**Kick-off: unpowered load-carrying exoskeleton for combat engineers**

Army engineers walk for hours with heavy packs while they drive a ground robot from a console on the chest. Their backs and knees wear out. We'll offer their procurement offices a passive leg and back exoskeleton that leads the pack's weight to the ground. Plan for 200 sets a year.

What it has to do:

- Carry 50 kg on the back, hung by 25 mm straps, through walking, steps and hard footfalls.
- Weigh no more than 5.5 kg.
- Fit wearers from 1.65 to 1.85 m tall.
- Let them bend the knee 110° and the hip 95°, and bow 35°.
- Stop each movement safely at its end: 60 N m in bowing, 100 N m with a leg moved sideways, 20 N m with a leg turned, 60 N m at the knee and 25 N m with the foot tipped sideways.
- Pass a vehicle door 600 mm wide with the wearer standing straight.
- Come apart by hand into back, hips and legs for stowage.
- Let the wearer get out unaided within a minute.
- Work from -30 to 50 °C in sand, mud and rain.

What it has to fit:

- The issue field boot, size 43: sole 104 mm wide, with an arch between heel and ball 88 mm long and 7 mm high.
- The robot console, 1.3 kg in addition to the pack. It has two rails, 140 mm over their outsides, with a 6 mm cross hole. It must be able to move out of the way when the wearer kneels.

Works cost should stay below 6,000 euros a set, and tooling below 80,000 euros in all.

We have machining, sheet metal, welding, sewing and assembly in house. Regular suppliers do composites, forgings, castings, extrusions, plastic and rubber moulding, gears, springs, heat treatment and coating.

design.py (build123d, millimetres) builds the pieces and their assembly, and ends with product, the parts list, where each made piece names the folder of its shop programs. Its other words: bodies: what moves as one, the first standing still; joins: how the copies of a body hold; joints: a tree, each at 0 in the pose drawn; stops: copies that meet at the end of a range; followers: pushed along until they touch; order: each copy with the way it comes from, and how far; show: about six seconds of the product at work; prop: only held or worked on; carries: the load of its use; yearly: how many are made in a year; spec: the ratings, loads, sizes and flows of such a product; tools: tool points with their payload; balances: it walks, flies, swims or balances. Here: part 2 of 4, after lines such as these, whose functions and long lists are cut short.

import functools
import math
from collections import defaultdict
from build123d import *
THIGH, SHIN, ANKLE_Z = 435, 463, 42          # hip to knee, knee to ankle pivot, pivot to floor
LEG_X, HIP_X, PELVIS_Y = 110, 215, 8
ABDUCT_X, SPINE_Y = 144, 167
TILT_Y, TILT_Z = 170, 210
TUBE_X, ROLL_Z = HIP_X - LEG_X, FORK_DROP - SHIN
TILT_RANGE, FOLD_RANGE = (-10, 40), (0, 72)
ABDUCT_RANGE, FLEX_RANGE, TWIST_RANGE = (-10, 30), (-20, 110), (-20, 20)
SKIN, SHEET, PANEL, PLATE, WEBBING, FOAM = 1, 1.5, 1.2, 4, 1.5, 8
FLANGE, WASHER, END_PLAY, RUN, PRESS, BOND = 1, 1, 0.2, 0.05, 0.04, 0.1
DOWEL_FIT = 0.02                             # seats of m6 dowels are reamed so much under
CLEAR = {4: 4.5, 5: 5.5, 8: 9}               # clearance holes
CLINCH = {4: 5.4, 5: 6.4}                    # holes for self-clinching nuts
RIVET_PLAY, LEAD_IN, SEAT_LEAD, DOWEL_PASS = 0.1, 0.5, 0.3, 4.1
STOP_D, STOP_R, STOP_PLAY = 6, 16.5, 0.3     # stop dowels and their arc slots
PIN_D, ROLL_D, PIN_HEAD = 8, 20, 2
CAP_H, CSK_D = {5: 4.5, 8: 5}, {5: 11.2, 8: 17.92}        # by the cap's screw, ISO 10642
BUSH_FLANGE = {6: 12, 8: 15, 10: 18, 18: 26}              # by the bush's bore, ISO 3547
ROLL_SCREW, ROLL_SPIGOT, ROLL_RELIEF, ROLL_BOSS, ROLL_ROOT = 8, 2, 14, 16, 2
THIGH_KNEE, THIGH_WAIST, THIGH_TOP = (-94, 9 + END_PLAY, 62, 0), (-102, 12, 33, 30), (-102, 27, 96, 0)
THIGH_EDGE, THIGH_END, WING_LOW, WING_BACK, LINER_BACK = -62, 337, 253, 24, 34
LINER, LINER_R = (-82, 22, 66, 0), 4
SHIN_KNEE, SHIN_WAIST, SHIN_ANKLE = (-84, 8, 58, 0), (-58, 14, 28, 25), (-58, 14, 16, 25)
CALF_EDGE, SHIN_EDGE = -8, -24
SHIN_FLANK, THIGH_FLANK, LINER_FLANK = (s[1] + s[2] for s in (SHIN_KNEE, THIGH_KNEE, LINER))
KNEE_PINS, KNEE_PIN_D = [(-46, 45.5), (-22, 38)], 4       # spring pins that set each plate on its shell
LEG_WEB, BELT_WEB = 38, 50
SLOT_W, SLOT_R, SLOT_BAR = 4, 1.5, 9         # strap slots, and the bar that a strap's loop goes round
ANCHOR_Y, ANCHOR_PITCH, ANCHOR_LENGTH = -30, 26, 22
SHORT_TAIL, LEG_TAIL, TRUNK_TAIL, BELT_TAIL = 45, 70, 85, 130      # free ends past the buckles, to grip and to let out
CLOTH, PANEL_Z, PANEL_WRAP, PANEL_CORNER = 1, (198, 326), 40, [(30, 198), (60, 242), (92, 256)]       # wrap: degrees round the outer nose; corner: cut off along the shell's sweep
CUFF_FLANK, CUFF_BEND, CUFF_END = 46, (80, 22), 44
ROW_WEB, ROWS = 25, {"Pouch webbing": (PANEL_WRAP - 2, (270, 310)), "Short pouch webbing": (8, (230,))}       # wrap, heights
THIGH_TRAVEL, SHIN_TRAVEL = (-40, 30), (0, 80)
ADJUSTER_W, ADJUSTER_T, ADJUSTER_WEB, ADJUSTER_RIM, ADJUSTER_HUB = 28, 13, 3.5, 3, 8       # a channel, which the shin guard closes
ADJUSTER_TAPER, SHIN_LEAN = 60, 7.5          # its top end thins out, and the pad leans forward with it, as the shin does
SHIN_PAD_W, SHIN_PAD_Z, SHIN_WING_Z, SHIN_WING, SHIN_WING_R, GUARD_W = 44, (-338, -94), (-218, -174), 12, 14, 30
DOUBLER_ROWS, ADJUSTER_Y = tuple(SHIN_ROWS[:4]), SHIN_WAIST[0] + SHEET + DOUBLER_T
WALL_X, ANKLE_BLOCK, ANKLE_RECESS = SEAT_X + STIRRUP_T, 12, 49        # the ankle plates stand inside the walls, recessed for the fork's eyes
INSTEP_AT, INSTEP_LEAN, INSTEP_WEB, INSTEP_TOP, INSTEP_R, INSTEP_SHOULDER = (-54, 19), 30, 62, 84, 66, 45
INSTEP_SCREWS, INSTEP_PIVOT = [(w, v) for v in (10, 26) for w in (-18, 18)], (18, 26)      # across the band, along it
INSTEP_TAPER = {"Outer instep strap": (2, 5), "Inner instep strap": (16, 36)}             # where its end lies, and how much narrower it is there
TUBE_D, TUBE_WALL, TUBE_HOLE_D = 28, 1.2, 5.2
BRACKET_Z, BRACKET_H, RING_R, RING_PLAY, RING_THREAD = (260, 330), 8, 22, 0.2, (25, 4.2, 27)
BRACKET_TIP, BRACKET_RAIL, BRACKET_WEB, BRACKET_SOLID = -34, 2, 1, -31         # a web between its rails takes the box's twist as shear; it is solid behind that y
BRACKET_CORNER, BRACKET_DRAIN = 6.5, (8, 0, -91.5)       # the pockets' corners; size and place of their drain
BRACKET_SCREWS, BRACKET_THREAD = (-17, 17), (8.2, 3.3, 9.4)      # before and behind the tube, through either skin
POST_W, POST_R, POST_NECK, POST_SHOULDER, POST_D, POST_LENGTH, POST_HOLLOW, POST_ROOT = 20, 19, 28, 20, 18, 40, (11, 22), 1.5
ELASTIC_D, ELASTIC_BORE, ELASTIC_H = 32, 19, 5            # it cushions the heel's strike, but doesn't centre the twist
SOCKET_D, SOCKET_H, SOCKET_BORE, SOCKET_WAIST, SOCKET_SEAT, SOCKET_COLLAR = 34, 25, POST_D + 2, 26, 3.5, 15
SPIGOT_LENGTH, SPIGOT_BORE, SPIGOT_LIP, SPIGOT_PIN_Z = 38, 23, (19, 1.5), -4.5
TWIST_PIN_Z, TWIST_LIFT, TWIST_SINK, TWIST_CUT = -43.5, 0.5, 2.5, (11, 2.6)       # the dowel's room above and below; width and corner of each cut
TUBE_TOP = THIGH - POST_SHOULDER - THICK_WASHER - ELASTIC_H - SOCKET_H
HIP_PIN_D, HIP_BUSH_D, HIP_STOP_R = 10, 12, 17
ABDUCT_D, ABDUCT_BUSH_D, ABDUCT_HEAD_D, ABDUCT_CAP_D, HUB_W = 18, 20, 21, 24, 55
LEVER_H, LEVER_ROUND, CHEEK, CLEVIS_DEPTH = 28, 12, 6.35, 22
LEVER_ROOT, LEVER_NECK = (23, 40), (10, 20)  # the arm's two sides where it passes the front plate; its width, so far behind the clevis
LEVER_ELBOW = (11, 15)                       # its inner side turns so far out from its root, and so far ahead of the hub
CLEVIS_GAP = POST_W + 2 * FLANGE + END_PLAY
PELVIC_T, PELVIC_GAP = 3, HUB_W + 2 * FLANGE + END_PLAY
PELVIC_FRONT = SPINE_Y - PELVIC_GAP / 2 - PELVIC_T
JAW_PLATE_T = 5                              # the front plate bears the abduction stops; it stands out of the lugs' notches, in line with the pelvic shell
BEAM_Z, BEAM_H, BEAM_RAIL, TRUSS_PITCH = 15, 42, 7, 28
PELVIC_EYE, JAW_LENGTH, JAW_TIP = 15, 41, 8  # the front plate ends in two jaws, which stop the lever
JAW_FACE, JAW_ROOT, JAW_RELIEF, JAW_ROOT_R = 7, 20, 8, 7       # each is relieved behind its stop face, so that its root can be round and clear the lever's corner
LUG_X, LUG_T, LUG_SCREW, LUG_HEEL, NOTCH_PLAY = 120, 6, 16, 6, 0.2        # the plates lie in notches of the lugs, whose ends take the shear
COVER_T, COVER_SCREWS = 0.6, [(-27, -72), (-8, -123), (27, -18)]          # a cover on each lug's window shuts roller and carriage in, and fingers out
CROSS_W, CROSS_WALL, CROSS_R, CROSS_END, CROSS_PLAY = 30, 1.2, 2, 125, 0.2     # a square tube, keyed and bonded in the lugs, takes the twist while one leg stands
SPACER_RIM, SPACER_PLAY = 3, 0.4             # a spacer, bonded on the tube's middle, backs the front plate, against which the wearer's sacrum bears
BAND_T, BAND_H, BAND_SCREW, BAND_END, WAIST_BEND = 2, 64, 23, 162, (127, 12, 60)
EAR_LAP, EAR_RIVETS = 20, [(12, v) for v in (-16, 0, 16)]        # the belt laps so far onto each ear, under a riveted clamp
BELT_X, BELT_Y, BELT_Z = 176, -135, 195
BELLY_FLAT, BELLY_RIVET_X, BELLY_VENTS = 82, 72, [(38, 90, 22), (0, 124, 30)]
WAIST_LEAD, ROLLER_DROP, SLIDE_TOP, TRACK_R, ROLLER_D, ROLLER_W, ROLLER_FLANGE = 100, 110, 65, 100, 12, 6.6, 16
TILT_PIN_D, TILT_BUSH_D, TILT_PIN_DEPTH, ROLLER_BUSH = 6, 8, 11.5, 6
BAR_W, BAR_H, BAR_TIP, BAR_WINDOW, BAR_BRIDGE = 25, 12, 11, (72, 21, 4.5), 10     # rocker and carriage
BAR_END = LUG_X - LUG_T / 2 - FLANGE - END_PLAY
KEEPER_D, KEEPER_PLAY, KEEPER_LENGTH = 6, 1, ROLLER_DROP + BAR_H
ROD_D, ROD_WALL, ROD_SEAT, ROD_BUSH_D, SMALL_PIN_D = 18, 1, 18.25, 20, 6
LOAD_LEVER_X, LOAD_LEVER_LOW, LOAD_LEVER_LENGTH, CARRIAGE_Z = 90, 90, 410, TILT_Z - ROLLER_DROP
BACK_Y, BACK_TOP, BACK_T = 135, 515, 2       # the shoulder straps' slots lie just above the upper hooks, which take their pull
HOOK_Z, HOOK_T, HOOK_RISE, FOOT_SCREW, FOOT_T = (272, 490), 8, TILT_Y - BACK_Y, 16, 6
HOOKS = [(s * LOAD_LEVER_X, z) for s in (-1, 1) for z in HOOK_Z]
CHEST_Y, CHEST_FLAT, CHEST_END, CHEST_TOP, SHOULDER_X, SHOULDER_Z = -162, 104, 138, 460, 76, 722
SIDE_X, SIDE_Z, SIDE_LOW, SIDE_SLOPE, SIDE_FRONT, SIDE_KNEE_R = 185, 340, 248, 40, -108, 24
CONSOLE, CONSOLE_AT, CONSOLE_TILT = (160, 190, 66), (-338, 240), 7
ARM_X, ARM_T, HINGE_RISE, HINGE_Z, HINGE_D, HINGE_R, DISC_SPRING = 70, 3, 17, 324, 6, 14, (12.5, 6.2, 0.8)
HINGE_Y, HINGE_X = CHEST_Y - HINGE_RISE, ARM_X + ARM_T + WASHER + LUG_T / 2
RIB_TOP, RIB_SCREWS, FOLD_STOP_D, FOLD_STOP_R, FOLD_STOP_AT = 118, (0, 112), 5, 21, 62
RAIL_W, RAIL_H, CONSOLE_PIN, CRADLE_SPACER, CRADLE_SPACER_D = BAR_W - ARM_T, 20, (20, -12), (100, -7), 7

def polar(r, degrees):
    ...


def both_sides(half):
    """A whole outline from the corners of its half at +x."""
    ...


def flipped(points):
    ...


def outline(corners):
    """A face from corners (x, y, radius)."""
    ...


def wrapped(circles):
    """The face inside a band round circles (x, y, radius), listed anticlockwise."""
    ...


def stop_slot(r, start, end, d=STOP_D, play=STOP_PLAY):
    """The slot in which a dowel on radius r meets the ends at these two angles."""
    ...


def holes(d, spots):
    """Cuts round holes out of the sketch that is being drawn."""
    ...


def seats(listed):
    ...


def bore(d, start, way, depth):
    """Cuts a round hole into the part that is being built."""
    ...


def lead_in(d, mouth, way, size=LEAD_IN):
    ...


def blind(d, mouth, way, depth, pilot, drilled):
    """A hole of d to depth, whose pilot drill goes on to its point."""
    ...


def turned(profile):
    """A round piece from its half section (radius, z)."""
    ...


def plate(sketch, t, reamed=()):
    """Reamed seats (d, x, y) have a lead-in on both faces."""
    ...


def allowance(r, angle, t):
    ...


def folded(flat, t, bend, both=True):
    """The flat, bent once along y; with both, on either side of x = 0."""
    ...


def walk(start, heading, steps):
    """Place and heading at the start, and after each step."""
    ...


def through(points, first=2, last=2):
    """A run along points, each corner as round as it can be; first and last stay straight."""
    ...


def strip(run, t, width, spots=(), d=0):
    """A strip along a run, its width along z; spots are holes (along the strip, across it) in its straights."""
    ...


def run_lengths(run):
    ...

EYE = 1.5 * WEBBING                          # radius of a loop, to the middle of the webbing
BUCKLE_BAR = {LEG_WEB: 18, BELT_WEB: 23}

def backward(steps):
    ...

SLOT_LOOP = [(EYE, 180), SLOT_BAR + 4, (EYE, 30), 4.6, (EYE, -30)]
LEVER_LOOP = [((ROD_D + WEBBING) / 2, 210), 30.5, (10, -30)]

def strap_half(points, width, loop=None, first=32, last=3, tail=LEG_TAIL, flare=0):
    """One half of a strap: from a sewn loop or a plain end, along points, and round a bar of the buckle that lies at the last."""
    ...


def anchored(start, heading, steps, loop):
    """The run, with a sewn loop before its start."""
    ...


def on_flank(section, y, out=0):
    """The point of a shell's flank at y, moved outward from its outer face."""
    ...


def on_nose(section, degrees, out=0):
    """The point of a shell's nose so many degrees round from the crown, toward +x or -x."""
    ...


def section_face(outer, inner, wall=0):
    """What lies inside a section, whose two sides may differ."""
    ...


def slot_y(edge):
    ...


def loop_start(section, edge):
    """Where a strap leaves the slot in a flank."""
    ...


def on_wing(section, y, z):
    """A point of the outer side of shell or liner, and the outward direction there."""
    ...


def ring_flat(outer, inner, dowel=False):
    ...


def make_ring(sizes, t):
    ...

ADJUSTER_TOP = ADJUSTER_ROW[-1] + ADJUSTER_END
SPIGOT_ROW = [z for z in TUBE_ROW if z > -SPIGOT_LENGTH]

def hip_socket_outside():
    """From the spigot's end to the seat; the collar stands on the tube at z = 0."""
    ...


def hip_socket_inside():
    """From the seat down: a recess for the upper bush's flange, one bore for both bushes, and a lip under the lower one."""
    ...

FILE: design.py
def twist_cut(twist):
    """Seen along the dowel at this end of its range: the cut whose flat side stops it."""
    (width, r), z, side = TWIST_CUT, THIGH + TWIST_PIN_Z - TUBE_TOP, math.copysign(1, twist)
    low, high = z - STOP_D / 2 - TWIST_SINK, z + STOP_D / 2 + TWIST_LIFT
    return outline([(side * x, v, r) for x, v in ((STOP_D / 2, low), (STOP_D / 2, high), (STOP_D / 2 - width, high), (STOP_D / 2 - width, low))])


def make_hip_socket():
    with BuildPart() as part:
        add(turned(hip_socket_outside() + hip_socket_inside()))
        for twist in TWIST_RANGE:
            for turn in (twist, twist + 180):
                extrude(Rot(90, 0, 0) * Rot(0, turn, 0) * twist_cut(twist), amount=SOCKET_D, dir=(*polar(1, turn - 90), 0), mode=Mode.SUBTRACT)
        for z in SPIGOT_ROW:
            bore(CLEAR[5], (0, -TUBE_D, z), (0, 1, 0), 2 * TUBE_D)
        bore(KNEE_PIN_D, (-TUBE_D, 0, SPIGOT_PIN_Z), (1, 0, 0), 2 * TUBE_D)
    return part.part


def thigh_box_section(back):
    """The room between shell and liner, as far back as that y."""
    with BuildSketch() as room:
        add(section_face(THIGH_TOP, THIGH_WAIST, SHEET))
        add(section_face(LINER, LINER), mode=Mode.SUBTRACT)
        with Locations((BRACKET_TIP, back)):
            Rectangle(200, 200, align=(Align.MIN, Align.MAX), mode=Mode.INTERSECT)
        fillet(room.vertices().filter_by(lambda v: math.isclose(v.X, BRACKET_TIP) or math.isclose(v.Y, back)), 1.5)
    return room.face()


def thigh_bracket_flat():
    """A bulkhead inside the thigh's box, bonded to both skins from end to end; the tube passes through it."""
    plan, (drain, *spot) = thigh_box_section(RING_R), BRACKET_DRAIN
    with BuildSketch() as flat:
        add(plan)
        holes(drain, [spot])
        holes(TUBE_D + RING_PLAY, [(TUBE_X, 0)])
    return flat.sketch


def thigh_bracket_pocket():
    web = thigh_box_section(BRACKET_SOLID + BRACKET_RAIL)
    with BuildSketch() as core:
        offset(web, amount=-BRACKET_RAIL - BRACKET_CORNER)
    return Face(core.face().outer_wire().offset_2d(BRACKET_CORNER))


# Mouth and way of each M4 in a bracket
BRACKET_THREADS = [(Vector(p) - Vector(out) * skin, Vector(out) * way) for section, skin, way in ((THIGH_TOP, SHEET, -1), (LINER, 0, 1))
                   for p, out in (on_wing(section, y, 0) for y in BRACKET_SCREWS)]


def make_thigh_bracket():
    pocket = thigh_bracket_pocket()
    with BuildPart() as part:
        extrude(thigh_bracket_flat(), amount=BRACKET_H / 2, both=True)
        for s in (1, -1):
            extrude(Pos(0, 0, s * BRACKET_WEB / 2) * pocket, amount=BRACKET_H, dir=(0, 0, s), mode=Mode.SUBTRACT)
            lead_in(TUBE_D + RING_PLAY, (TUBE_X, 0, s * BRACKET_H / 2), (0, 0, -s))
        for mouth, way in BRACKET_THREADS:
            blind(4, mouth, way, *BRACKET_THREAD)            # M4
            bore(4, mouth, -way, 1)
        bore(TUBE_HOLE_D, (TUBE_X, 0, 0), (0, 1, 0), RING_R)
        blind(5, (TUBE_X, 0, 0), (0, -1, 0), *RING_THREAD)   # M5
    return part.part


def hip_post_head():
    """The eye, with the open track of the flexion stop."""
    with BuildSketch() as head:
        add(wrapped([(0, 0, POST_R), (1 - POST_NECK / 2, 1 - POST_SHOULDER, 1), (POST_NECK / 2 - 1, 1 - POST_SHOULDER, 1)]))
        add(stop_slot(HIP_STOP_R, *FLEX_RANGE, STOP_D, 0.6), mode=Mode.SUBTRACT)
    return head.sketch


def post_pin_profile():
    """The pin, and its round root, which runs out in the eye's two faces."""
    r, end, shoulder = (POST_D - RUN) / 2, -POST_SHOULDER - POST_LENGTH, POST_W / 2 + POST_ROOT
    return [(0, end), (r - 1, end), (r, end + 1), (r, -POST_SHOULDER, POST_ROOT), (shoulder, -POST_SHOULDER), (0, POST_ROOT - POST_SHOULDER)]


def make_hip_post():
    with BuildPart() as part:
        with BuildSketch(Plane.YZ):
            add(hip_post_head())
        extrude(amount=POST_W / 2, both=True)
        add(turned(post_pin_profile()))
        Box(POST_W, 3 * POST_R, 3 * (POST_SHOULDER + POST_LENGTH), mode=Mode.INTERSECT)
        bore(HIP_BUSH_D, (-POST_W / 2, 0, 0), (1, 0, 0), POST_W)
        for s in (1, -1):
            lead_in(HIP_BUSH_D, (s * POST_W / 2, 0, 0), (-s, 0, 0))
        blind(POST_HOLLOW[0], (0, 0, -POST_SHOULDER - POST_LENGTH), (0, 0, 1), POST_HOLLOW[1], *POST_HOLLOW)
        bore(STOP_D - DOWEL_FIT, (0, -POST_D, TWIST_PIN_Z), (0, 1, 0), 2 * POST_D)
    return part.part


def make_elastic_bush():
    return make_ring((ELASTIC_D, ELASTIC_BORE), ELASTIC_H)


REACH_X = HIP_X - ABDUCT_X
CLEVIS_W = CLEVIS_GAP + 2 * CHEEK


LEVER_TIP = -SPINE_Y - LEVER_ROUND


def hip_lever_plan():
    """From the hub at the origin, past the end of the front plate and straight on to the clevis."""
    r, hub, root = LEVER_H / 2, HUB_W / 2, CLEVIS_DEPTH - SPINE_Y
    (near, far), inner, neck = LEVER_ROOT, REACH_X - CLEVIS_W / 2, root + LEVER_NECK[1]
    prong = lambda s: [(REACH_X + s * CLEVIS_W / 2, LEVER_TIP, 0), (REACH_X + s * CLEVIS_GAP / 2, LEVER_TIP, 0), (REACH_X + s * CLEVIS_GAP / 2, root, 4.2)]
    return outline([(-r, hub, 0), (r, hub, 2), (r, -3, 20), (far, -hub, 60), (inner + LEVER_NECK[0], neck, 14), (inner + CLEVIS_W, root + 3, 8), *prong(1), *prong(-1)[::-1],
                    (inner, neck - 4, 30), (near + LEVER_ELBOW[0], -hub - LEVER_ELBOW[1], 40), (near, -hub, 8.2), (-r, -hub, 0)])


def make_hip_lever():
    with BuildPart() as part:
        extrude(hip_lever_plan(), amount=LEVER_H / 2, both=True)
        fillet(part.edges().filter_by(Axis.Y).group_by(Axis.X)[0] + part.edges().filter_by(Axis.X).group_by(Axis.Y)[0], LEVER_ROUND)      # hub and cheeks
        bore(ABDUCT_BUSH_D, (0, -HUB_W / 2, 0), (0, 1, 0), HUB_W)
        bore(HIP_PIN_D, (REACH_X - CLEVIS_W / 2, -SPINE_Y, 0), (1, 0, 0), CLEVIS_W)
        bore(STOP_D - DOWEL_FIT, (REACH_X - CLEVIS_W / 2, HIP_STOP_R - SPINE_Y, 0), (1, 0, 0), CLEVIS_W)
        for s in (1, -1):
            lead_in(ABDUCT_BUSH_D, (0, s * HUB_W / 2, 0), (0, -s, 0))
    return part.part


# ======== Pelvic frame

LUG_HOLES = both_sides([(LUG_X, BEAM_Z + s * LUG_SCREW) for s in (1, -1)])
BAND_HOLES = both_sides([(LUG_X, BELT_Z + s * BAND_SCREW) for s in (1, -1)])
PELVIC_SEATS = [(ABDUCT_D, *p) for p in both_sides([(ABDUCT_X, 0)])]


def on_lever(swing, corners):
    """Corners (along the lever, across it, radius) as the pelvic plate has them, with the lever swung so far out."""
    return [(ABDUCT_X + p.X, p.Y, r) for u, v, r in corners for p in [Vector(u, v).rotate(Axis.Z, swing)]]


def pelvic_plate_flat(jaws):
    low, high, inner, face = BEAM_Z - BEAM_H / 2, BEAM_Z + BEAM_H / 2, BEAM_H / 2 - BEAM_RAIL, LEVER_H / 2
    jaw = lambda s: [(JAW_ROOT, s * (face + JAW_RELIEF), JAW_ROOT_R), (JAW_LENGTH - JAW_FACE, s * face, 2), (JAW_LENGTH, s * face, 1), (JAW_LENGTH, s * (face + JAW_TIP), 4)]
    shut, wide = ABDUCT_RANGE
    if jaws:
        end = [(LUG_X + 8, low, 5), (LUG_X + 8, -52, 20), *on_lever(shut, jaw(-1)[::-1]),
               *on_lever((shut + wide) / 2, [(JAW_ROOT / math.cos(math.radians(wide - shut) / 2), 0, JAW_ROOT)]), *on_lever(wide, jaw(1)),
               (ABDUCT_X + 4, high + 8, 20), (LUG_X + 8, high, 20)]
    else:
        end = [(LUG_X + 7, low, 4), (ABDUCT_X - 9, -PELVIC_EYE, 10), (ABDUCT_X + PELVIC_EYE, -PELVIC_EYE, PELVIC_EYE), (ABDUCT_X + PELVIC_EYE, 10, 20), (LUG_X + 12, high, 16)]
    with BuildSketch() as flat:
        add(outline(both_sides(end)))
        for k in range(-3, 4):
            x, up = k * TRUSS_PITCH, inner * (-1) ** k
            add(outline([(x - TRUSS_PITCH + 4, BEAM_Z - up, 3), (x + TRUSS_PITCH - 4, BEAM_Z - up, 3), (x, BEAM_Z + up, 3)]), mode=Mode.SUBTRACT)
        seats(PELVIC_SEATS)
        holes(CLEAR[4], LUG_HOLES)
    return flat.sketch


def make_pelvic_plate(jaws):
    return plate(pelvic_plate_flat(jaws), JAW_PLATE_T if jaws else PELVIC_T, PELVIC_SEATS)


ABDUCT_PIN_LENGTH = PELVIC_GAP + JAW_PLATE_T + PELVIC_T + 2 * END_PLAY        # its cap seats on it, and leaves the hub free
ABDUCT_PIN_BORE, ABDUCT_PIN_KEY = (10.2, 54), (10, 5)             # a hexagon socket in the head holds it against its screw


def abduction_pin_profile():
    """Journal, the seat that is pressed into the front plate, and head; tapped M5."""
    r, seat, head, top = (ABDUCT_D - RUN) / 2, (ABDUCT_D + PRESS) / 2, ABDUCT_HEAD_D / 2, ABDUCT_PIN_LENGTH
    return [(2.5, top), (r - LEAD_IN, top), (r, top - LEAD_IN), (r, JAW_PLATE_T), (seat, JAW_PLATE_T - 0.3), (seat, 0), (head, 0),
            (head, 0.3 - PIN_HEAD), (head - 0.3, -PIN_HEAD), (2.5, -PIN_HEAD)]


def make_abduction_pin():
    with BuildPart() as part:
        add(turned(abduction_pin_profile()))
        blind(ABDUCT_PIN_BORE[0], (0, 0, -PIN_HEAD), (0, 0, 1), ABDUCT_PIN_BORE[1], *ABDUCT_PIN_BORE)
        with BuildSketch(Plane.XY.offset(-PIN_HEAD)):
            RegularPolygon(ABDUCT_PIN_KEY[0] / 2, 6, major_radius=False)
        extrude(amount=ABDUCT_PIN_KEY[1], mode=Mode.SUBTRACT)
    return part.part


# Seen from the side, about the tilt axis. The track's centre lies on the line from the roller to the wearer's waist.
TRACK_CENTRE = Vector(0, -ROLLER_DROP) + Vector(-WAIST_LEAD, ROLLER_DROP).normalized() * TRACK_R


def roller_at(tilt):
    """On the seat, which is round about the tilt axis, or on the ramp."""
    way = Vector(*polar(1, tilt - 90))
    along = way.dot(TRACK_CENTRE)
    return way * (ROLLER_DROP if tilt <= 0 else along + math.sqrt(along ** 2 + TRACK_R ** 2 - TRACK_CENTRE.length ** 2))


LUG_FRONT, LUG_FOOT = PELVIC_FRONT - TILT_Y, (SPINE_Y - TILT_Y, BEAM_Z - TILT_Z)
LUG_FOOT_THREADS = [((LUG_FOOT[0] + s * PELVIC_GAP / 2, LUG_FOOT[1] + v * LUG_SCREW, LUG_T / 2), (-s, 0, 0)) for s in (1, -1) for v in (1, -1)]
LUG_BAND_THREADS = [((LUG_FRONT, BELT_Z - TILT_Z + v * BAND_SCREW, LUG_T / 2), (1, 0, 0)) for v in (1, -1)]


def lug_track(stock=0):
    """The roller's window: its floor is seat and ramp, its two sides stop the tilt, and its roof stops the slide."""
    tilts = (TILT_RANGE[0], TILT_RANGE[0] / 2, 0, TILT_RANGE[1] / 2, TILT_RANGE[1])
    floor, roof = [roller_at(tilt) for tilt in tilts], [polar(ROLLER_DROP - SLIDE_TOP - STOP_PLAY, tilt - 90) for tilt in tilts]
    with BuildSketch() as window:
        with BuildLine():
            ThreePointArc(*floor[:3])
            ThreePointArc(*floor[2:])
            Line(floor[-1], roof[-1])
            ThreePointArc(*roof[::-2])
            Line(roof[0], floor[0])
        make_face()
        offset(amount=ROLLER_D / 2 - stock)
    return window.face()


def tilt_lug_flat():
    (y, z), w, h = LUG_FOOT, PELVIC_GAP / 2, (BEAM_H + NOTCH_PLAY) / 2
    notch = lambda s: [(y + s * u, z + v, r) for u, v, r in ((w + PELVIC_T, -h - LUG_HEEL, 2), (w + PELVIC_T, -h, 0), (w, -h, 0), (w, h, 0), (w + PELVIC_T, h, 0))]
    with BuildSketch() as flat:
        add(outline([*notch(1), (49, -92, 70), (46, -22, 20), (4, 17, 10), (LUG_FRONT, 17, 3), *notch(-1)[::-1]]))
        add(outline([(LUG_FRONT + FOOT_T, -66, 3), (-17, -32, 8), (22, -26, 3), (-4, -10, 4), (-18, 10, 4), (LUG_FRONT + FOOT_T, 10, 2)]), mode=Mode.SUBTRACT)
        add(outline([(-27, -173, 5), (21, -173, 5), (40, -90, 3), (6, -127, 40), (-27, -131, 5)]), mode=Mode.SUBTRACT)
        with Locations(LUG_FOOT):
            RectangleRounded(CROSS_W + CROSS_PLAY, CROSS_W + CROSS_PLAY, CROSS_R, mode=Mode.SUBTRACT)
    return flat.sketch


def make_tilt_lug():
    with BuildPart() as part:
        extrude(tilt_lug_flat(), amount=LUG_T)
        extrude(lug_track(), amount=LUG_T, dir=(0, 0, 1), mode=Mode.SUBTRACT)
        bore(TILT_BUSH_D, (0, 0, 0), (0, 0, 1), LUG_T)
        lead_in(TILT_BUSH_D, (0, 0, 0), (0, 0, 1), SEAT_LEAD)
        lead_in(TILT_BUSH_D, (0, 0, LUG_T), (0, 0, -1), SEAT_LEAD)
        for mouth, way in LUG_FOOT_THREADS:
            blind(4, mouth, way, *BRACKET_THREAD)            # M4
        for mouth, way in LUG_BAND_THREADS:
            bore(4, mouth, way, FOOT_T)                      # M4
        for y, z in COVER_SCREWS:
            bore(4, (y, z, 0), (0, 0, 1), LUG_T)             # M4
    return part.part


def track_cover_flat():
    with BuildSketch() as flat:
        add(outline([(-28, -117, 8), (-8, -131, 7), (30, -98, 40), (42, -66, 40), (42, -28, 12), (28, -9, 7), (-15, -34, 12), (-34, -70, 14)]))
        holes(CLEAR[4], COVER_SCREWS)
    return flat.sketch


def make_track_cover():
    return plate(track_cover_flat(), COVER_T)


def make_cross_tube():
    with BuildPart() as part:
        with BuildSketch():
            RectangleRounded(CROSS_W, CROSS_W, CROSS_R)
            RectangleRounded(CROSS_W - 2 * CROSS_WALL, CROSS_W - 2 * CROSS_WALL, CROSS_R - CROSS_WALL, mode=Mode.SUBTRACT)
        extrude(amount=CROSS_END, both=True)
    return part.part


def pelvic_spacer_flat():
    """Seen from the side: a ring on the cross tube, with a foot behind each rail of the front plate."""
    ring, front, top = (CROSS_W + SPACER_PLAY) / 2 + SPACER_RIM, -PELVIC_GAP / 2, BEAM_H / 2
    half = [(ring, ring, CROSS_R + SPACER_RIM), (front, top, 1), (front, top - BEAM_RAIL, 1), (-ring, ring - BEAM_RAIL, SPACER_RIM)]
    with BuildSketch() as flat:
        add(outline(half + [(y, -z, r) for y, z, r in reversed(half)]))
        RectangleRounded(CROSS_W + SPACER_PLAY, CROSS_W + SPACER_PLAY, CROSS_R, mode=Mode.SUBTRACT)
    return flat.sketch


def make_pelvic_spacer():
    return plate(pelvic_spacer_flat(), PELVIC_T)


BAR_SOCKETS = both_sides([(LOAD_LEVER_X, 0)])


def bar_plan():
    end = [(LOAD_LEVER_X + 7, -BAR_W / 2, 8), (LOAD_LEVER_X + 15, -BAR_TIP / 2 - 1, 12), (BAR_END, -BAR_TIP / 2, 1)]
    with BuildSketch() as plan:
        add(outline(both_sides([*end, *((x, -y, r) for x, y, r in reversed(end))])))
        with GridLocations(BAR_WINDOW[0] + BAR_BRIDGE, 0, 2, 1):
            RectangleRounded(*BAR_WINDOW, mode=Mode.SUBTRACT)
    return plan.face()


def keeper_hole(pinned):
    return KEEPER_D + (BOND if pinned else KEEPER_PLAY)


def make_bar(d, pinned):
    """The rocker, with seats for the levers' bushes, or the carriage, in whose sockets they are pinned."""
    with BuildPart() as part:
        extrude(bar_plan(), amount=BAR_H / 2, both=True)
        for size, x in ((keeper_hole(pinned), 0), *((d, x) for x, _ in BAR_SOCKETS)):
            bore(size, (x, 0, -BAR_H / 2), (0, 0, 1), BAR_H)
            lead_in(size, (x, 0, -BAR_H / 2), (0, 0, 1))
            lead_in(size, (x, 0, BAR_H / 2), (0, 0, -1))
        for s, (x, _) in zip((1, -1), BAR_SOCKETS):
            blind(TILT_PIN_D - DOWEL_FIT, (s * BAR_END, 0, 0), (-s, 0, 0), TILT_PIN_DEPTH, TILT_PIN_D - 0.2, TILT_PIN_DEPTH + 0.5)
            if pinned:
                bore(SMALL_PIN_D + 0.1, (x, -BAR_W / 2, 0), (0, 1, 0), BAR_W)
    return part.part


def make_carriage_keeper():
    return make_ring((KEEPER_D, KEEPER_D - 2 * ROD_WALL), KEEPER_LENGTH)


def track_roller_profile():
    """It is shut in between the carriage and the track's cover, and its flange keeps the carriage off the lug."""
    r, inner, top = ROLLER_D / 2, TILT_BUSH_D / 2, ROLLER_W
    return [(inner + SEAT_LEAD, top), (r - 0.3, top), (r, top - 0.3), (r, FLANGE), (ROLLER_FLANGE / 2, FLANGE), (ROLLER_FLANGE / 2, 0), (inner, 0), (inner, top - SEAT_LEAD)]


def make_track_roller():
    return turned(track_roller_profile())


def strap_slots(spots, width, turn=0):
    """Cuts slots for webbing on both sides of the sketch that is being drawn."""
    slot = Rot(0, 0, turn) * outline(both_sides([(width / 2 + 2, s * SLOT_W / 2, SLOT_R) for s in (-1, 1)]))
    add([Pos(*p) * slot for p in both_sides(spots)], mode=Mode.SUBTRACT)

def pelvic_shell_flat():
    """A band from lug to lug, whose short ears take the belt."""
    with BuildSketch() as flat:
        with Locations((0, BELT_Z)):
            RectangleRounded(2 * BAND_END, BAND_H, 5)
            RectangleRounded(2 * LUG_X - 22, BAND_H - 20, 14, mode=Mode.SUBTRACT)
        holes(4 + RIVET_PLAY, both_sides([(BAND_END - EAR_LAP + along, BELT_Z + v) for along, v in EAR_RIVETS]))
        holes(CLEAR[4], BAND_HOLES)
    return flat.sketch


def make_pelvic_shell():
    return folded(pelvic_shell_flat(), BAND_T, WAIST_BEND)


BELLY_BEND = (BELLY_FLAT, 80, 20)
BELLY_RIVETS = [(BELLY_RIVET_X, s * 14) for s in (1, -1)]


def belly_support_flat():
    with BuildSketch() as flat:
        add(outline(both_sides([(118, -28, 7), (118, 28, 7), (50, 58, 40)])))
        for z, *sizes in BELLY_VENTS:
            with Locations((0, z)):
                SlotOverall(*sizes, mode=Mode.SUBTRACT)
        holes(4 + RIVET_PLAY, flipped(BELLY_RIVETS))
    return flat.sketch


def make_belly_support():
    return folded(belly_support_flat(), SKIN, BELLY_BEND)


def belly_pad_flat():
    """It covers the whole support, and lies inside its bends."""
    return outline(both_sides([(116, -28, 7), (116, 28, 7), (50, 58, 40)]))


def make_belly_pad():
    start, r, angle = BELLY_BEND
    return folded(belly_pad_flat(), FOAM, (start, r - FOAM, angle))


# ======== Back frame

LOAD_LEVER_HOLES = [(d, z - LOAD_LEVER_LOW) for d, z in ((SMALL_PIN_D + 0.1, CARRIAGE_Z), (DOWEL_PASS, HOOK_Z[1]))]


def make_load_lever():
    with BuildPart() as part:
        extrude(ring_flat(ROD_D, ROD_D - 2 * ROD_WALL), amount=LOAD_LEVER_LENGTH)
        for d, z in LOAD_LEVER_HOLES:
            bore(d, (0, -ROD_D, z), (0, 1, 0), 2 * ROD_D)
    return part.part


CHEST_BEND = (CHEST_FLAT, 40, 22)
BACK_HOLES = [(x + s * FOOT_SCREW, z) for x, z in HOOKS for s in (1, -1)]
CHEST_HOLES = both_sides([(HINGE_X, HINGE_Z + z) for z in RIB_SCREWS])


def backrest_flat():
    with BuildSketch() as flat:
        add(outline(both_sides([(114, 258, 8), (114, 280, 10), (100, 296, 20), (100, 464, 20), (114, 480, 10), (114, BACK_TOP, 10),
                                (44, BACK_TOP, 10), (30, 500, 20)])))
        add(outline(both_sides([(80, 268, 30), (80, 488, 30)])), mode=Mode.SUBTRACT)
        strap_slots([(SHOULDER_X, slot_y(BACK_TOP))], LEG_WEB)
        holes(CLEAR[4], BACK_HOLES)
    return flat.sketch


def make_backrest():
    return plate(backrest_flat(), BACK_T)


def chest_support_flat():
    with BuildSketch() as flat:
        add(outline(both_sides([(88, 297, 8), (96, SIDE_Z - 26, 6), (CHEST_END, SIDE_Z - 26, 5), (CHEST_END, SIDE_Z + 26, 5), (101, SIDE_Z + 26, 2),
                                (103, CHEST_TOP, 6), (49, CHEST_TOP, 6), (32, 420, 24)])))
        add(outline(both_sides([(64, 321, 14), (64, 402, 14)])), mode=Mode.SUBTRACT)
        strap_slots([(SHOULDER_X, slot_y(CHEST_TOP))], LEG_WEB)
        strap_slots([(slot_y(CHEST_END), SIDE_Z)], LEG_WEB, 90)
        holes(CLEAR[4], CHEST_HOLES)
    return flat.sketch


def make_chest_support():
    return folded(chest_support_flat(), PANEL, CHEST_BEND)


HOOK_R, HOOK_SEATS = 12.5, [(ROD_SEAT, 0, 0)]


def load_hook_flat():
    """Seen from above: a ring on the load lever, a foot on the backrest, and between them a closed eye through which the pack's strap is buckled."""
    with BuildSketch() as flat:
        add(wrapped([(0, 0, HOOK_R), (-23, 4 - HOOK_RISE, 4), (23, 4 - HOOK_RISE, 4)]))
        add(outline(both_sides([(21, FOOT_T - HOOK_RISE, 1.5), (14, -HOOK_R, 2)])), mode=Mode.SUBTRACT)
        seats(HOOK_SEATS)
    return flat.sketch


def make_load_hook():
    blank = plate(load_hook_flat(), HOOK_T, HOOK_SEATS)
    with BuildPart() as part:
        add(blank)
        bore(4 - DOWEL_FIT, (0, HOOK_R, HOOK_T / 2), (0, -1, 0), 2 * HOOK_R)
        for s in (1, -1):
            bore(4, (s * FOOT_SCREW, -HOOK_RISE, HOOK_T / 2), (0, 1, 0), FOOT_T)    # M4
    return part.part


CONSOLE_PLACE = Pos(0, *CONSOLE_AT) * Rot(CONSOLE_TILT, 0, 0)
HINGE_SEATS = [(HINGE_D, 0, 0)]
RIB_SEATS = [*HINGE_SEATS, *((FOLD_STOP_D - DOWEL_FIT, *polar(FOLD_STOP_R, s * FOLD_STOP_AT)) for s in (-1, 1))]


def hinge_lug_flat():
    """Seen from the side, about its hinge."""
    base = HINGE_RISE - FOOT_T
    with BuildSketch() as flat:
        add(outline([(HINGE_RISE, -24, 1), (HINGE_RISE, RIB_TOP, 1), (base, RIB_TOP, 2), (base, 92, 60), (base - 4, 27, 16), (-HINGE_R, 6, 12), (-HINGE_R, -6, 12), (5, -24, 6)]))
        seats(RIB_SEATS)
    return flat.sketch


def make_hinge_lug():
    blank = plate(hinge_lug_flat(), LUG_T, RIB_SEATS)
    with BuildPart() as part:
        add(blank)
        blind(4, (HINGE_RISE, RIB_SCREWS[0], LUG_T / 2), (-1, 0, 0), *BRACKET_THREAD)       # M4
        bore(4, (HINGE_RISE, RIB_SCREWS[1], LUG_T / 2), (-1, 0, 0), FOOT_T)                 # M4
    return part.part


def under_console(y, z, *r):
    """A point or corner in the console's frame, as the arm has it."""
    p = (CONSOLE_PLACE * Pos(0, y, z)).position
    return p.Y - HINGE_Y, p.Z - HINGE_Z, *r


def console_arm_flat():
    """Seen from the side, about its hinge. The heel lies on the lower stop dowel, and the horn on the upper one when it is folded up."""
    end, (pin_y, pin_z) = CONSOLE[1] / 2 + 1, CONSOLE_PIN
    horn = lambda y, z, r: (*tuple(Vector(y, z).rotate(Axis.Z, FOLD_RANGE[1]))[:2], r)
    hub = [(-6, -24, 8), (11, -24, 1), (11, -12, 2), (HINGE_R, -6, 6), (HINGE_R, 10, 13), horn(HINGE_R, 6, 6), horn(11, 12, 2), horn(11, 24, 1), horn(1, 24, 4)]
    cradle = [(end, 26, 12), (end, 0, 3), (-35, 0, 1), (-35, -6, 3), (pin_y, pin_z - 8, 20), (pin_y + 24, -14, 30), (end + 14, -14, 12), (end + 14, 22, 12)]
    with BuildSketch() as flat:
        add(outline([*hub, (-20, -8, 20), *(under_console(*corner) for corner in cradle)]))
        add([stop_slot(FOLD_STOP_R, *(s * FOLD_STOP_AT + a for a in FOLD_RANGE), FOLD_STOP_D) for s in (-1, 1)], mode=Mode.SUBTRACT)
        seats(HINGE_SEATS)
        holes(SMALL_PIN_D + 0.2, [under_console(*CONSOLE_PIN)])
        holes(CLEAR[4], [under_console(*CRADLE_SPACER)])
    return flat.sketch


def make_console_arm():
    return plate(console_arm_flat(), ARM_T, HINGE_SEATS)


# ======== Straps and pads

def from_flank(section, start, length):
    """A strap's first two points: it leaves in line with the flank."""
    dx, dy = polar(length, 90 - section[3])
    return [start, (start[0] + dx, start[1] + dy)]


THIGH_BACK, TOP_BACK, CALF_BACK, SHIN_BACK = 76, 96, 74, 74
BAND_FLANK, BAND_WRAP = 58, 90 - THIGH_WAIST[3]
THIGH_STRAP_END = on_nose(THIGH_WAIST, BAND_WRAP, 1.5 * WEBBING)
ANCHOR_END = on_flank(SHIN_WAIST, ANCHOR_Y - 6, WEBBING / 2)
ANCHOR_HOLES = [(6 / math.cos(math.radians(SHIN_WAIST[3])), s * ANCHOR_PITCH / 2) for s in (1, -1)]
BOOT_X = WALL_X + WEBBING / 2
BACK_STRAP_Y, CHEST_STRAP_Y = BACK_Y - BACK_T / 2 + EYE, CHEST_Y + PANEL / 2 - EYE
SHOULDER_CORNERS = [(-14, SHOULDER_Z), (CHEST_STRAP_Y, CHEST_TOP + 66)]
SHOULDER_BUCKLE = tuple((a + b) / 2 for a, b in zip(*SHOULDER_CORNERS))


def from_chest_ear():
    """A side strap's first two points: it leaves the slot in the bent ear of the chest support, and runs out to the wearer's side."""
    start, r, angle = CHEST_BEND
    p, heading = walk((start, CHEST_Y + PANEL / 2), 0, [(r + PANEL / 2, angle), CHEST_END - SLOT_BAR + 1 - start - allowance(r, angle, PANEL)])[-1]
    p -= Vector(*polar(EYE, heading + 90))
    return [(p.X, p.Y), (SIDE_X, p.Y + (SIDE_X - p.X) * math.tan(math.radians(heading)))]


EAR_START, EAR_WAY = walk((WAIST_BEND[0], PELVIC_FRONT + WEBBING / 2), 0, [(WAIST_BEND[1] + BAND_T + WEBBING / 2, -WAIST_BEND[2]),
                                                                           BAND_END - EAR_LAP - WAIST_BEND[0] - allowance(*WAIST_BEND[1:], BAND_T)])[-1]
BELT_CORNER = (BELT_X, EAR_START.Y + (BELT_X - EAR_START.X) * math.tan(math.radians(EAR_WAY)))
BELT_RUN = strap_half([(EAR_START.X, EAR_START.Y), BELT_CORNER, (BELT_X, BELT_Y), (0, BELT_Y)], BELT_WEB, last=BELLY_FLAT - BUCKLE_BAR[BELT_WEB], tail=BELT_TAIL)
BELT_RIVETS = [(sum(run_lengths(BELT_RUN)) - BELT_TAIL - math.pi * EYE + BUCKLE_BAR[BELT_WEB] - x, v) for x, v in BELLY_RIVETS]
SIDE_WAY, (SIDE_COS, SIDE_SIN) = -32, polar(1, SIDE_SLOPE)
SIDE_SLANT = ((SIDE_Z - SIDE_LOW) / 2 - SIDE_KNEE_R * (1 - SIDE_COS)) / SIDE_SIN        # from either knee to the buckle
SIDE_BUCKLE = (SIDE_X, SIDE_FRONT + SIDE_KNEE_R * SIDE_SIN + SIDE_SLANT * SIDE_COS, (SIDE_Z + SIDE_LOW) / 2)
SIDE_START = Vector(LOAD_LEVER_X, TILT_Y) + Vector(*polar(LEVER_LOOP[0][0], SIDE_WAY + 90))
SIDE_CORNER = (SIDE_X, SIDE_START.Y + (SIDE_X - SIDE_START.X) * math.tan(math.radians(SIDE_WAY)))
FRONT_SIDE_RUN = anchored(*through([*from_chest_ear(), (SIDE_X, SIDE_FRONT)], 40), SLOT_LOOP)
REAR_SIDE_RUN = anchored(*through([(SIDE_START.X, SIDE_START.Y), SIDE_CORNER, (SIDE_X, 2 * SIDE_BUCKLE[1] - SIDE_FRONT)], 56), LEVER_LOOP)
# Name: the level run, the degrees by which it turns up, and the steps from there round the buckle's bar
SIDE_STRAPS = {f"{side} {half} side strap": (run, hand * way * SIDE_SLOPE, [SIDE_SLANT - BUCKLE_BAR[LEG_WEB], (EYE, way * 180), tail])
               for side, hand in (("Left", 1), ("Right", -1))
               for half, run, way, tail in (("front", FRONT_SIDE_RUN, -1, SHORT_TAIL), ("rear", REAR_SIDE_RUN, 1, LEG_TAIL))}


def round_the_front(out, before, after):
    """A run that lies so far outside the thigh shell: the steps before its crown, from the inner side, and those from there on."""
    start, heading = walk((-THIGH_WAIST[1], THIGH_WAIST[0] - out), 180, backward(before))[-1]
    return (start.X, start.Y), heading - 180, before + after


def panel_run(out, wrap):
    return round_the_front(out, [CUFF_END, (CUFF_BEND[0] + out, CUFF_BEND[1]), CUFF_FLANK, (THIGH_WAIST[2] + out, BAND_WRAP)],
                           [THIGH_WAIST[1] + THIGH_TOP[1], (THIGH_TOP[2] + out, wrap)])


BAND_HALF = [BAND_FLANK, (THIGH_WAIST[2] + WEBBING / 2, BAND_WRAP)]
PANEL_RUN = panel_run(CLOTH / 2, PANEL_WRAP)
CUFF_SEAM = walk(*panel_run(-WEBBING / 2, PANEL_WRAP))[1]          # a strap is sewn inside the cuff from here, and leaves in line with it
CUFF_CORNER = (CUFF_SEAM[0].X + (TOP_BACK - CUFF_SEAM[0].Y) / math.tan(math.radians(CUFF_SEAM[1])), TOP_BACK)
TOP_LOOP = (LINER_FLANK - SHEET / 2 + EYE, LINER_BACK - SLOT_BAR + 1.3)

# Name: run, width, holes and their size
STRAPS = {
    "Front thigh band": (round_the_front(WEBBING / 2, BAND_HALF, [2 * THIGH_WAIST[1], *BAND_HALF[::-1]]), LEG_WEB),
    "Thigh strap": (strap_half([*from_flank(THIGH_WAIST, THIGH_STRAP_END, 76), (68, THIGH_BACK), (0, THIGH_BACK)], LEG_WEB, first=BAND_FLANK + 1), LEG_WEB),
    "Top strap": (strap_half([TOP_LOOP, (TOP_LOOP[0], TOP_BACK), (0, TOP_BACK)], LEG_WEB, SLOT_LOOP, first=24, tail=SHORT_TAIL), LEG_WEB),
    "Cuff strap": (strap_half([CUFF_SEAM[0], CUFF_CORNER, (0, TOP_BACK)], LEG_WEB, first=CUFF_END + 2), LEG_WEB),
    "Outer calf strap": (strap_half([*from_flank(SHIN_WAIST, ANCHOR_END, 58), (54, CALF_BACK), (0, CALF_BACK)], LEG_WEB, first=35),
                         LEG_WEB, ANCHOR_HOLES, CLEAR[4]),
    "Inner calf strap": (strap_half([*from_flank(SHIN_WAIST, loop_start(SHIN_WAIST, CALF_EDGE), 44), (54, CALF_BACK), (0, CALF_BACK)], LEG_WEB, SLOT_LOOP), LEG_WEB),
    "Shin strap": (strap_half([*from_flank(SHIN_WAIST, loop_start(SHIN_WAIST, SHIN_EDGE), 44), (50, SHIN_BACK), (0, SHIN_BACK)], LEG_WEB, SLOT_LOOP, tail=55, flare=14), LEG_WEB),
    "Left waist belt": (BELT_RUN, BELT_WEB, EAR_RIVETS + BELT_RIVETS, 4 + RIVET_PLAY),
    "Right waist belt": (BELT_RUN, BELT_WEB, EAR_RIVETS, 4 + RIVET_PLAY),
    "Shoulder strap": (strap_half([(BACK_STRAP_Y, BACK_TOP - SLOT_BAR + 1.1), (BACK_STRAP_Y, SHOULDER_Z - 44), (92, SHOULDER_Z), SHOULDER_CORNERS[0], SHOULDER_BUCKLE],
                                  LEG_WEB, SLOT_LOOP, tail=TRUNK_TAIL), LEG_WEB),
    "Chest strap": (strap_half([(CHEST_STRAP_Y, CHEST_TOP - SLOT_BAR + 1.3), SHOULDER_CORNERS[1], SHOULDER_BUCKLE], LEG_WEB, SLOT_LOOP), LEG_WEB),
    **{name: (panel_run(CLOTH + WEBBING / 2, wrap), ROW_WEB) for name, (wrap, _) in ROWS.items()},
}
# Plates that clamp a strap's end over its width. Name: its two sides, corner, holes and their size
CLAMPS = {"Outer instep clamp": (48, 28, 5, INSTEP_SCREWS, CLEAR[4]), "Inner instep clamp": (20, 12, 5, [INSTEP_PIVOT], CLEAR[4]),
          "Belt clamp": (14, BELT_WEB, 4, EAR_RIVETS, 4 + RIVET_PLAY)}


def clamp_flat(name):
    *sizes, spots, d = CLAMPS[name]
    with BuildSketch() as flat:
        with Locations(tuple(sum(v) / len(spots) for v in zip(*spots))):
            RectangleRounded(*sizes)
        holes(d, spots)
    return flat.sketch


def make_clamp(name):
    return plate(clamp_flat(name), SKIN)


def make_strap(name):
    run, *sizes = STRAPS[name]
    return strip(run, WEBBING, *sizes)


def instep_run(name):
    """Up the stirrup's ear, round the boot's shoulder and over the instep. The outer half goes on down the far shoulder."""
    outer, crown = name.startswith("Outer"), 90 - INSTEP_SHOULDER
    r = INSTEP_R - WEBBING * (not outer)
    (run, rise), (sin, cos) = polar(2, crown), polar(1, crown)
    shoulder = (BOOT_X - run - r * cos) / (1 - cos)
    upright = INSTEP_TOP - INSTEP_R + (r - shoulder) * sin - rise - INSTEP_TAPER[name][0]
    return (BOOT_X, INSTEP_TAPER[name][0]), 90, [upright, (shoulder, INSTEP_SHOULDER), 2, (r, 2 * crown), *([2, (shoulder + 4, 40)] if outer else [])]


def instep_cuts(name, hand):
    """Along the band and across it: its holes, and the corner that is cut off its end."""
    upright, side = instep_run(name)[2][0], hand if name.startswith("Outer") else -hand
    spots = INSTEP_SCREWS if name.startswith("Outer") else [INSTEP_PIVOT]
    start, taper = INSTEP_TAPER[name]
    return [(v - start, -side * w) for w, v in spots], [(v, side * w) for v, w in ((0, INSTEP_WEB / 2 - taper), (upright - 1, INSTEP_WEB / 2), (0, INSTEP_WEB / 2))]


def make_instep_strap(name, hand):
    run, (spots, corner) = instep_run(name), instep_cuts(name, hand)
    band = strip(run, WEBBING, INSTEP_WEB, spots, CLEAR[4])
    with BuildPart() as part:
        add(band)
        with BuildSketch(Plane.YZ.offset(BOOT_X)):
            add(outline([(run[0][1] + v, w, 0) for v, w in corner]))
        extrude(amount=WEBBING, both=True, mode=Mode.SUBTRACT)
    return part.part


def make_side_strap(name):
    run, slope, slant = SIDE_STRAPS[name]
    end, heading = walk(*run)[-1]
    place, knee = Pos(end) * Rot(0, 0, heading), Axis((0, 0, math.copysign(SIDE_KNEE_R, slope)), (0, -slope, 0))
    lengths = [strip(run, WEBBING, LEG_WEB), place * Solid.revolve(Plane.YZ * Face.make_rect(WEBBING, LEG_WEB), abs(slope), knee),
               place * strip(((0, 0), 0, slant), WEBBING, LEG_WEB).rotate(knee, abs(slope))]
    with BuildPart() as part:
        add(lengths)
    return part.part


def make_thigh_panel(hand):
    cloth = strip(PANEL_RUN, CLOTH, PANEL_Z[1] - PANEL_Z[0])
    with BuildPart() as part:
        add(Pos(0, 0, sum(PANEL_Z) / 2) * cloth)
        with BuildSketch(Plane.XZ):
            add(outline([(x, z, 0) for x, z in (*PANEL_CORNER, (PANEL_CORNER[-1][0], 0), (PANEL_CORNER[0][0], 0))]))
        extrude(amount=150, mode=Mode.SUBTRACT)
        if hand < 0:
            mirror(about=Plane.YZ, mode=Mode.REPLACE)
    return part.part


def shoulder_pad_run():
    """Under the top of the shoulder strap."""
    run, under = STRAPS["Shoulder strap"][0], (WEBBING + FOAM) / 2
    top = next(k for k, (p, _) in enumerate(walk(*run)) if math.isclose(p.Y, SHOULDER_Z)) - 1
    p, heading = walk(*run)[top]
    return p + Vector(*polar(under, heading + 90)), heading, [(s[0] - under, s[1]) if isinstance(s, tuple) else s for s in run[2][top:top + 3]]


# The shin pad covers the adjuster from end to end, under both straps, on a guard that bridges the channel. Its wings hold it on the shell's flanks.
GUARD_Y = ADJUSTER_Y + ADJUSTER_T
SHIN_KINK = ROLL_Z + ADJUSTER_TOP - ADJUSTER_TAPER - SHIN_TRAVEL[0]
WING_ANGLE = 90 - SHIN_WAIST[3]
WING_CORNER = on_flank(SHIN_WAIST, GUARD_Y + SKIN - SHEET * math.cos(math.radians(WING_ANGLE)), -SHEET)[0]
WING_BEND = (WING_CORNER - (SHIN_WING_R + FOAM) * math.tan(math.radians(WING_ANGLE / 2)), SHIN_WING_R, WING_ANGLE)
GUARD_BEND, TONGUE_BEND = (SHIN_KINK, 30, SHIN_LEAN), (SHIN_KINK, 30 + SKIN, SHIN_LEAN)
UP_THE_SHIN = Plane((0, 0, 0), x_dir=(0, 1, 0), z_dir=(0, 0, -1)).location


def shin_guard_flat():
    with BuildSketch() as flat:
        with Locations((sum(SHIN_PAD_Z) / 2, 0)):
            RectangleRounded(SHIN_PAD_Z[1] - SHIN_PAD_Z[0] - 10, GUARD_W, 10)
    return flat.sketch


def make_shin_guard():
    return folded(shin_guard_flat(), SKIN, GUARD_BEND, both=False)


def shin_pad_flat():
    w, wing = SHIN_PAD_W / 2, WING_BEND[0] + allowance(*WING_BEND[1:], FOAM) + SHIN_WING
    return outline(both_sides([(w, SHIN_PAD_Z[0], 16), (w, SHIN_WING_Z[0], 1), (wing, SHIN_WING_Z[0], 8), (wing, SHIN_WING_Z[1], 8), (w, SHIN_WING_Z[1], 1),
                               (w, SHIN_PAD_Z[1], 16)]))


def make_shin_pad():
    tongue, trough = shin_pad_flat().split(Plane((0, SHIN_KINK - 1, 0), z_dir=(0, 1, 0)), Keep.BOTH)
    halves = [folded(trough, FOAM, WING_BEND), Pos(0, 0, FOAM) * UP_THE_SHIN * folded(Rot(0, 0, -90) * tongue, FOAM, TONGUE_BEND, both=False)]
    with BuildPart() as part:
        add(halves)
    return part.part


# Name: run and width of the pads that are curved
THIGH_PAD_R = LINER[2] - SHEET - FOAM / 2
CURVED_PADS = {"Shoulder pad": (shoulder_pad_run(), 60),
               "Thigh pad": ((on_nose(LINER, -10, THIGH_PAD_R - LINER[2]), -10, [(THIGH_PAD_R, 10), 2 * LINER[1], (THIGH_PAD_R, 90), 32]), 60)}
# Name: half outline of the pads that are flat
FLAT_PADS = {"Back pad": [(22, -122, 12), (22, 122, 12)], "Chest pad": [(90, -38, 12), (98, 10, 12), (98, 113, 12), (50, 113, 12), (34, 88, 12)],
             "Waist pad": [(126, -34, 8), (126, 34, 8)]}
PAD_VENTS = {"Chest pad": [(57, -4, 10), (57, 63, 10)]}


def make_curved_pad(name):
    run, width = CURVED_PADS[name]
    return strip(run, FOAM, width)


def flat_pad_flat(name):
    with BuildSketch() as flat:
        add(outline(both_sides(FLAT_PADS[name])))
        if name in PAD_VENTS:
            add(outline(both_sides(PAD_VENTS[name])), mode=Mode.SUBTRACT)
    return flat.sketch


def make_flat_pad(name):
    return plate(flat_pad_flat(name), FOAM)


def groin_pad_flat():
    """It lies on the upper bracket, and stands above the edges of shell and liner"""
    return thigh_box_section(-RING_R)


def make_groin_pad():
    return plate(groin_pad_flat(), FOAM)


# ======== Bought parts

SCREWS = {"Plate screw, thread lock": ("ISO7380", 5, 8), "Frame screw M4, thread lock": ("ISO7380", 4, 8),
          "Long plate screw, thread lock": ("ISO7380", 5, 10), "Long frame screw M4, thread lock": ("ISO7380", 4, 10), "Strap screw, thread lock": ("ISO7380", 4, 6),
          "Cap screw, thread lock": ("ISO10642", 5, 12), "Roll cap screw, thread lock": ("ISO10642", ROLL_SCREW, 25), "Cover screw, thread lock": ("ISO7380", 4, 6),
          "Thigh adjusting screw, thread lock": ("ISO4762", 5, 45), "Shin adjusting screw, thread lock": ("ISO7380", 5, 14)}
DOWELS = {"Roll stop dowel": (STOP_D, 12), "Hip stop dowel": (STOP_D, 32), "Twist stop dowel": (STOP_D, 36), "Tilt pin": (TILT_PIN_D, 18),
          "Roller pin": (TILT_PIN_D, 18), "Lever dowel": (4, 24), "Fold stop dowel": (FOLD_STOP_D, 10)}
RIVETS = {"Heel band rivet": (3, 3.5), "Tread rivet": (3, 3), "Heel pad rivet": (4, 4.5), "Belt rivet": (4, 2.5), "Belt clamp rivet": (4, 4.5)}
BUSHES = {"Pivot bush": (PIN_D, 5.5), "Tilt bush": (TILT_PIN_D, 7), "Rod bush": (ROD_D, 12), "Post bush": (POST_D, 12), "Abduction bush": (ABDUCT_D, 17)}
SLEEVES = {"Roll bush": (ROLL_D, 7), "Lower post bush": (POST_D, 10)}
BUSH_PLAY, ROD_PLAY = 0.03, 0.1              # of a pressed-in bush over its size: on turned pins, and on drawn tube
HIP_BUSH, KNEE_PIN_LENGTH, THIGH_PIN_LENGTH = (HIP_PIN_D, 9), 6, 8
PLUGS = {"Rod plug": (ROD_D, ROD_WALL), "Thigh tube plug": (TUBE_D, TUBE_WALL)}
HINGE_SHOULDER, HINGE_THREAD, CRADLE_THREAD = 10, 9.5, 10
SCREW_KEY = {4: 2.5, 5: 3, 6: 4, 8: 5}


def make_screw(kind, d, length):
    sunk = CSK_D[d] if kind == "ISO10642" else d
    head = {"ISO7380": [(0.95 * d, 0), (0.95 * d, 0.08 * d), (0.86 * d, 0.22 * d), (0.64 * d, 0.42 * d), (0.38 * d, 0.55 * d)],
            "ISO4762": [(0.85 * d, 0), (0.85 * d, 0.9 * d), (0.77 * d, d)], "ISO10642": [(sunk / 2, 0)]}[kind]
    with BuildPart() as part:
        add(turned([(0, -length), (0.38 * d, -length), (d / 2, 0.12 * d - length), (d / 2, (d - sunk) / 2), *head, (0, head[-1][1])]))
        with BuildSketch(Plane.XY.offset(head[-1][1])):
            RegularPolygon(SCREW_KEY[d + (kind == "ISO4762")] / 2, 6, major_radius=False)
        extrude(amount=-0.35 * d, mode=Mode.SUBTRACT)
    return part.part


def make_hinge_screw():
    """Shoulder screw to ISO 7379, with an M5 thread."""
    r, end = (HINGE_D - RUN) / 2, -HINGE_SHOULDER - HINGE_THREAD
    with BuildPart() as part:
        add(turned([(0, end), (2, end), (2.5, end + 0.5), (2.5, -HINGE_SHOULDER), (r, -HINGE_SHOULDER), (r, 0), (5, 0), (5, 4), (4.5, 4.5), (0, 4.5)]))
        with BuildSketch(Plane.XY.offset(4.5)):
            RegularPolygon(SCREW_KEY[5] / 2, 6, major_radius=False)
        extrude(amount=-2.5, mode=Mode.SUBTRACT)
    return part.part


def make_lock_nut():
    """M5, to ISO 7040."""
    with BuildPart() as part:
        with BuildSketch():
            RegularPolygon(4, 6, major_radius=False)
        extrude(amount=4.7)
        add(turned([(0, 4.7), (3.75, 4.7), (3.2, 6.2), (0, 6.2)]))
        bore(5, (0, 0, 0), (0, 0, 1), 6.2)
    return part.part


def make_spring_pin(length=KNEE_PIN_LENGTH):
    """Coiled spring pin to ISO 8750, as fitted."""
    r = KNEE_PIN_D / 2
    return turned([(r - 0.8, 0), (r - 0.3, 0), (r, 0.5), (r, length - 0.5), (r - 0.3, length), (r - 0.8, length)])


def make_cradle_spacer():
    with BuildPart() as part:
        Cylinder(CRADLE_SPACER_D / 2, 2 * ARM_X)
        for s in (1, -1):
            bore(4, (0, 0, s * ARM_X), (0, 0, -s), CRADLE_THREAD)      # M4
    return part.part


def make_tube_plug(d, wall):
    r = d / 2 - wall + 0.04                  # over its ribs, as squeezed
    return turned([(r - 1.5, 0), (r - 1.5, -6), (r - 0.5, -6), (r, -5), (r, 0), (d / 2, 0), (d / 2, 1), (d / 2 - 1.5, 2), (0, 2), (0, 0)])


def make_clinch_nut(d):
    r = {4: 3.95, 5: 4.35}[d]
    return turned([(d / 2, -0.9), (CLINCH[d] / 2, -0.9), (CLINCH[d] / 2, 0), (r, 0), (r, 2), (d / 2, 2)])


def make_rivet(d, grip):
    head = [(0.875 * d, 0), (0.72 * d, 0.3 * d), (0.4 * d, 0.53 * d), (0, 0.6 * d)]
    return turned([(d / 2, 0), *head, *((r, -grip - z) for r, z in reversed(head)), (d / 2, -grip)])


def make_dowel(d, length):
    return turned([(0, 0), (0.4 * d, 0), (d / 2, 0.1 * d), (d / 2, length - 0.1 * d), (0.4 * d, length), (0, length)])


def make_bush(d, length, play=BUSH_PLAY):
    """Flanged dry bush to ISO 3547; its flange lies on z = 0."""
    inner, r, flange = (d + play) / 2, d / 2 + 1, BUSH_FLANGE[d] / 2
    end = FLANGE - length
    return turned([(inner, end), (r - 0.3, end), (r, end + 0.5), (r, 0), (flange, 0), (flange, FLANGE), (inner + 0.3, FLANGE), (inner, FLANGE - 0.3)])


def make_sleeve(d, length):
    """Plain dry bush to ISO 3547."""
    inner, r = (d + BUSH_PLAY) / 2, d / 2 + 1
    return turned([(inner, 0), (r - 0.3, 0), (r, 0.5), (r, length), (inner, length)])


# Ball-lock pins, without their lanyards
# Shank, grip, width over the balls, tip, head and its length, ball
RELEASE_PINS = {"Hip": (HIP_PIN_D, CLEVIS_W, 12, 9.6, (14, 27), 4), "Small": (SMALL_PIN_D, BAR_W, 7, 7, (10, 22), 2.4)}


def ball_places(size):
    """The two balls of a release pin bear on the rim of its hole."""
    d, grip, over, *_, ball = RELEASE_PINS[size]
    centre = (over - ball) / 2
    return [Rot(0, 0, a) * Pos(centre, 0, -grip - math.sqrt(ball ** 2 / 4 - (d / 2 - centre) ** 2)) for a in (0, 180)]


def make_release_pin(size):
    """Its head bears on z = 0, and is hollowed for two fingers."""
    d, grip, _, tip, (head, h), ball = RELEASE_PINS[size]
    r, knob = (d - RUN) / 2, head / 2
    with BuildPart() as part:
        add(turned([(0, -grip - tip), (r - 0.8, -grip - tip), (r, 1 - grip - tip), (r, 0), (knob, 0), (knob, 3), (knob - 2.2, 7, 3), (knob - 2.2, h - 11, 3),
                    (knob, h - 7), (knob, h - 5), (r - 1, h - 5), (r - 1, h), (0, h)]))
        with Locations(*ball_places(size)):
            Cylinder(ball / 2, ball, rotation=(0, 90, 0), mode=Mode.SUBTRACT)
    return part.part


def make_pin_ball(size):
    with BuildPart() as part:
        Sphere(RELEASE_PINS[size][-1] / 2)
    return part.part


def make_buckle(width):
    """Side-release buckle, shut; the webbing runs along x and comes in behind its bars."""
    bar, side = BUCKLE_BAR[width], width / 2 + 1
    with BuildPart() as part:
        with BuildSketch(Plane.XY.offset(-2 * WEBBING)):
            RectangleRounded(2 * bar + 8, 2 * side + 6, 2)
            with Locations(*both_sides([(bar, 0)])):
                Rectangle(9, 2 * side, mode=Mode.SUBTRACT)
            with Locations((0, side + 6), (0, -side - 6)):
                Circle(7, mode=Mode.SUBTRACT)
        extrude(amount=7)
        with BuildSketch(Plane.XY.offset(4)):
            RectangleRounded(2 * bar - 11, 2 * side - 6, 3)
        extrude(amount=1.5)
        with BuildSketch(Plane.XZ):
            with Locations(*both_sides([(bar + 1.25, 0)])):
                SlotCenterToCenter(2.5, 2 * WEBBING)
        extrude(amount=side + 0.5, both=True)
    return part.part
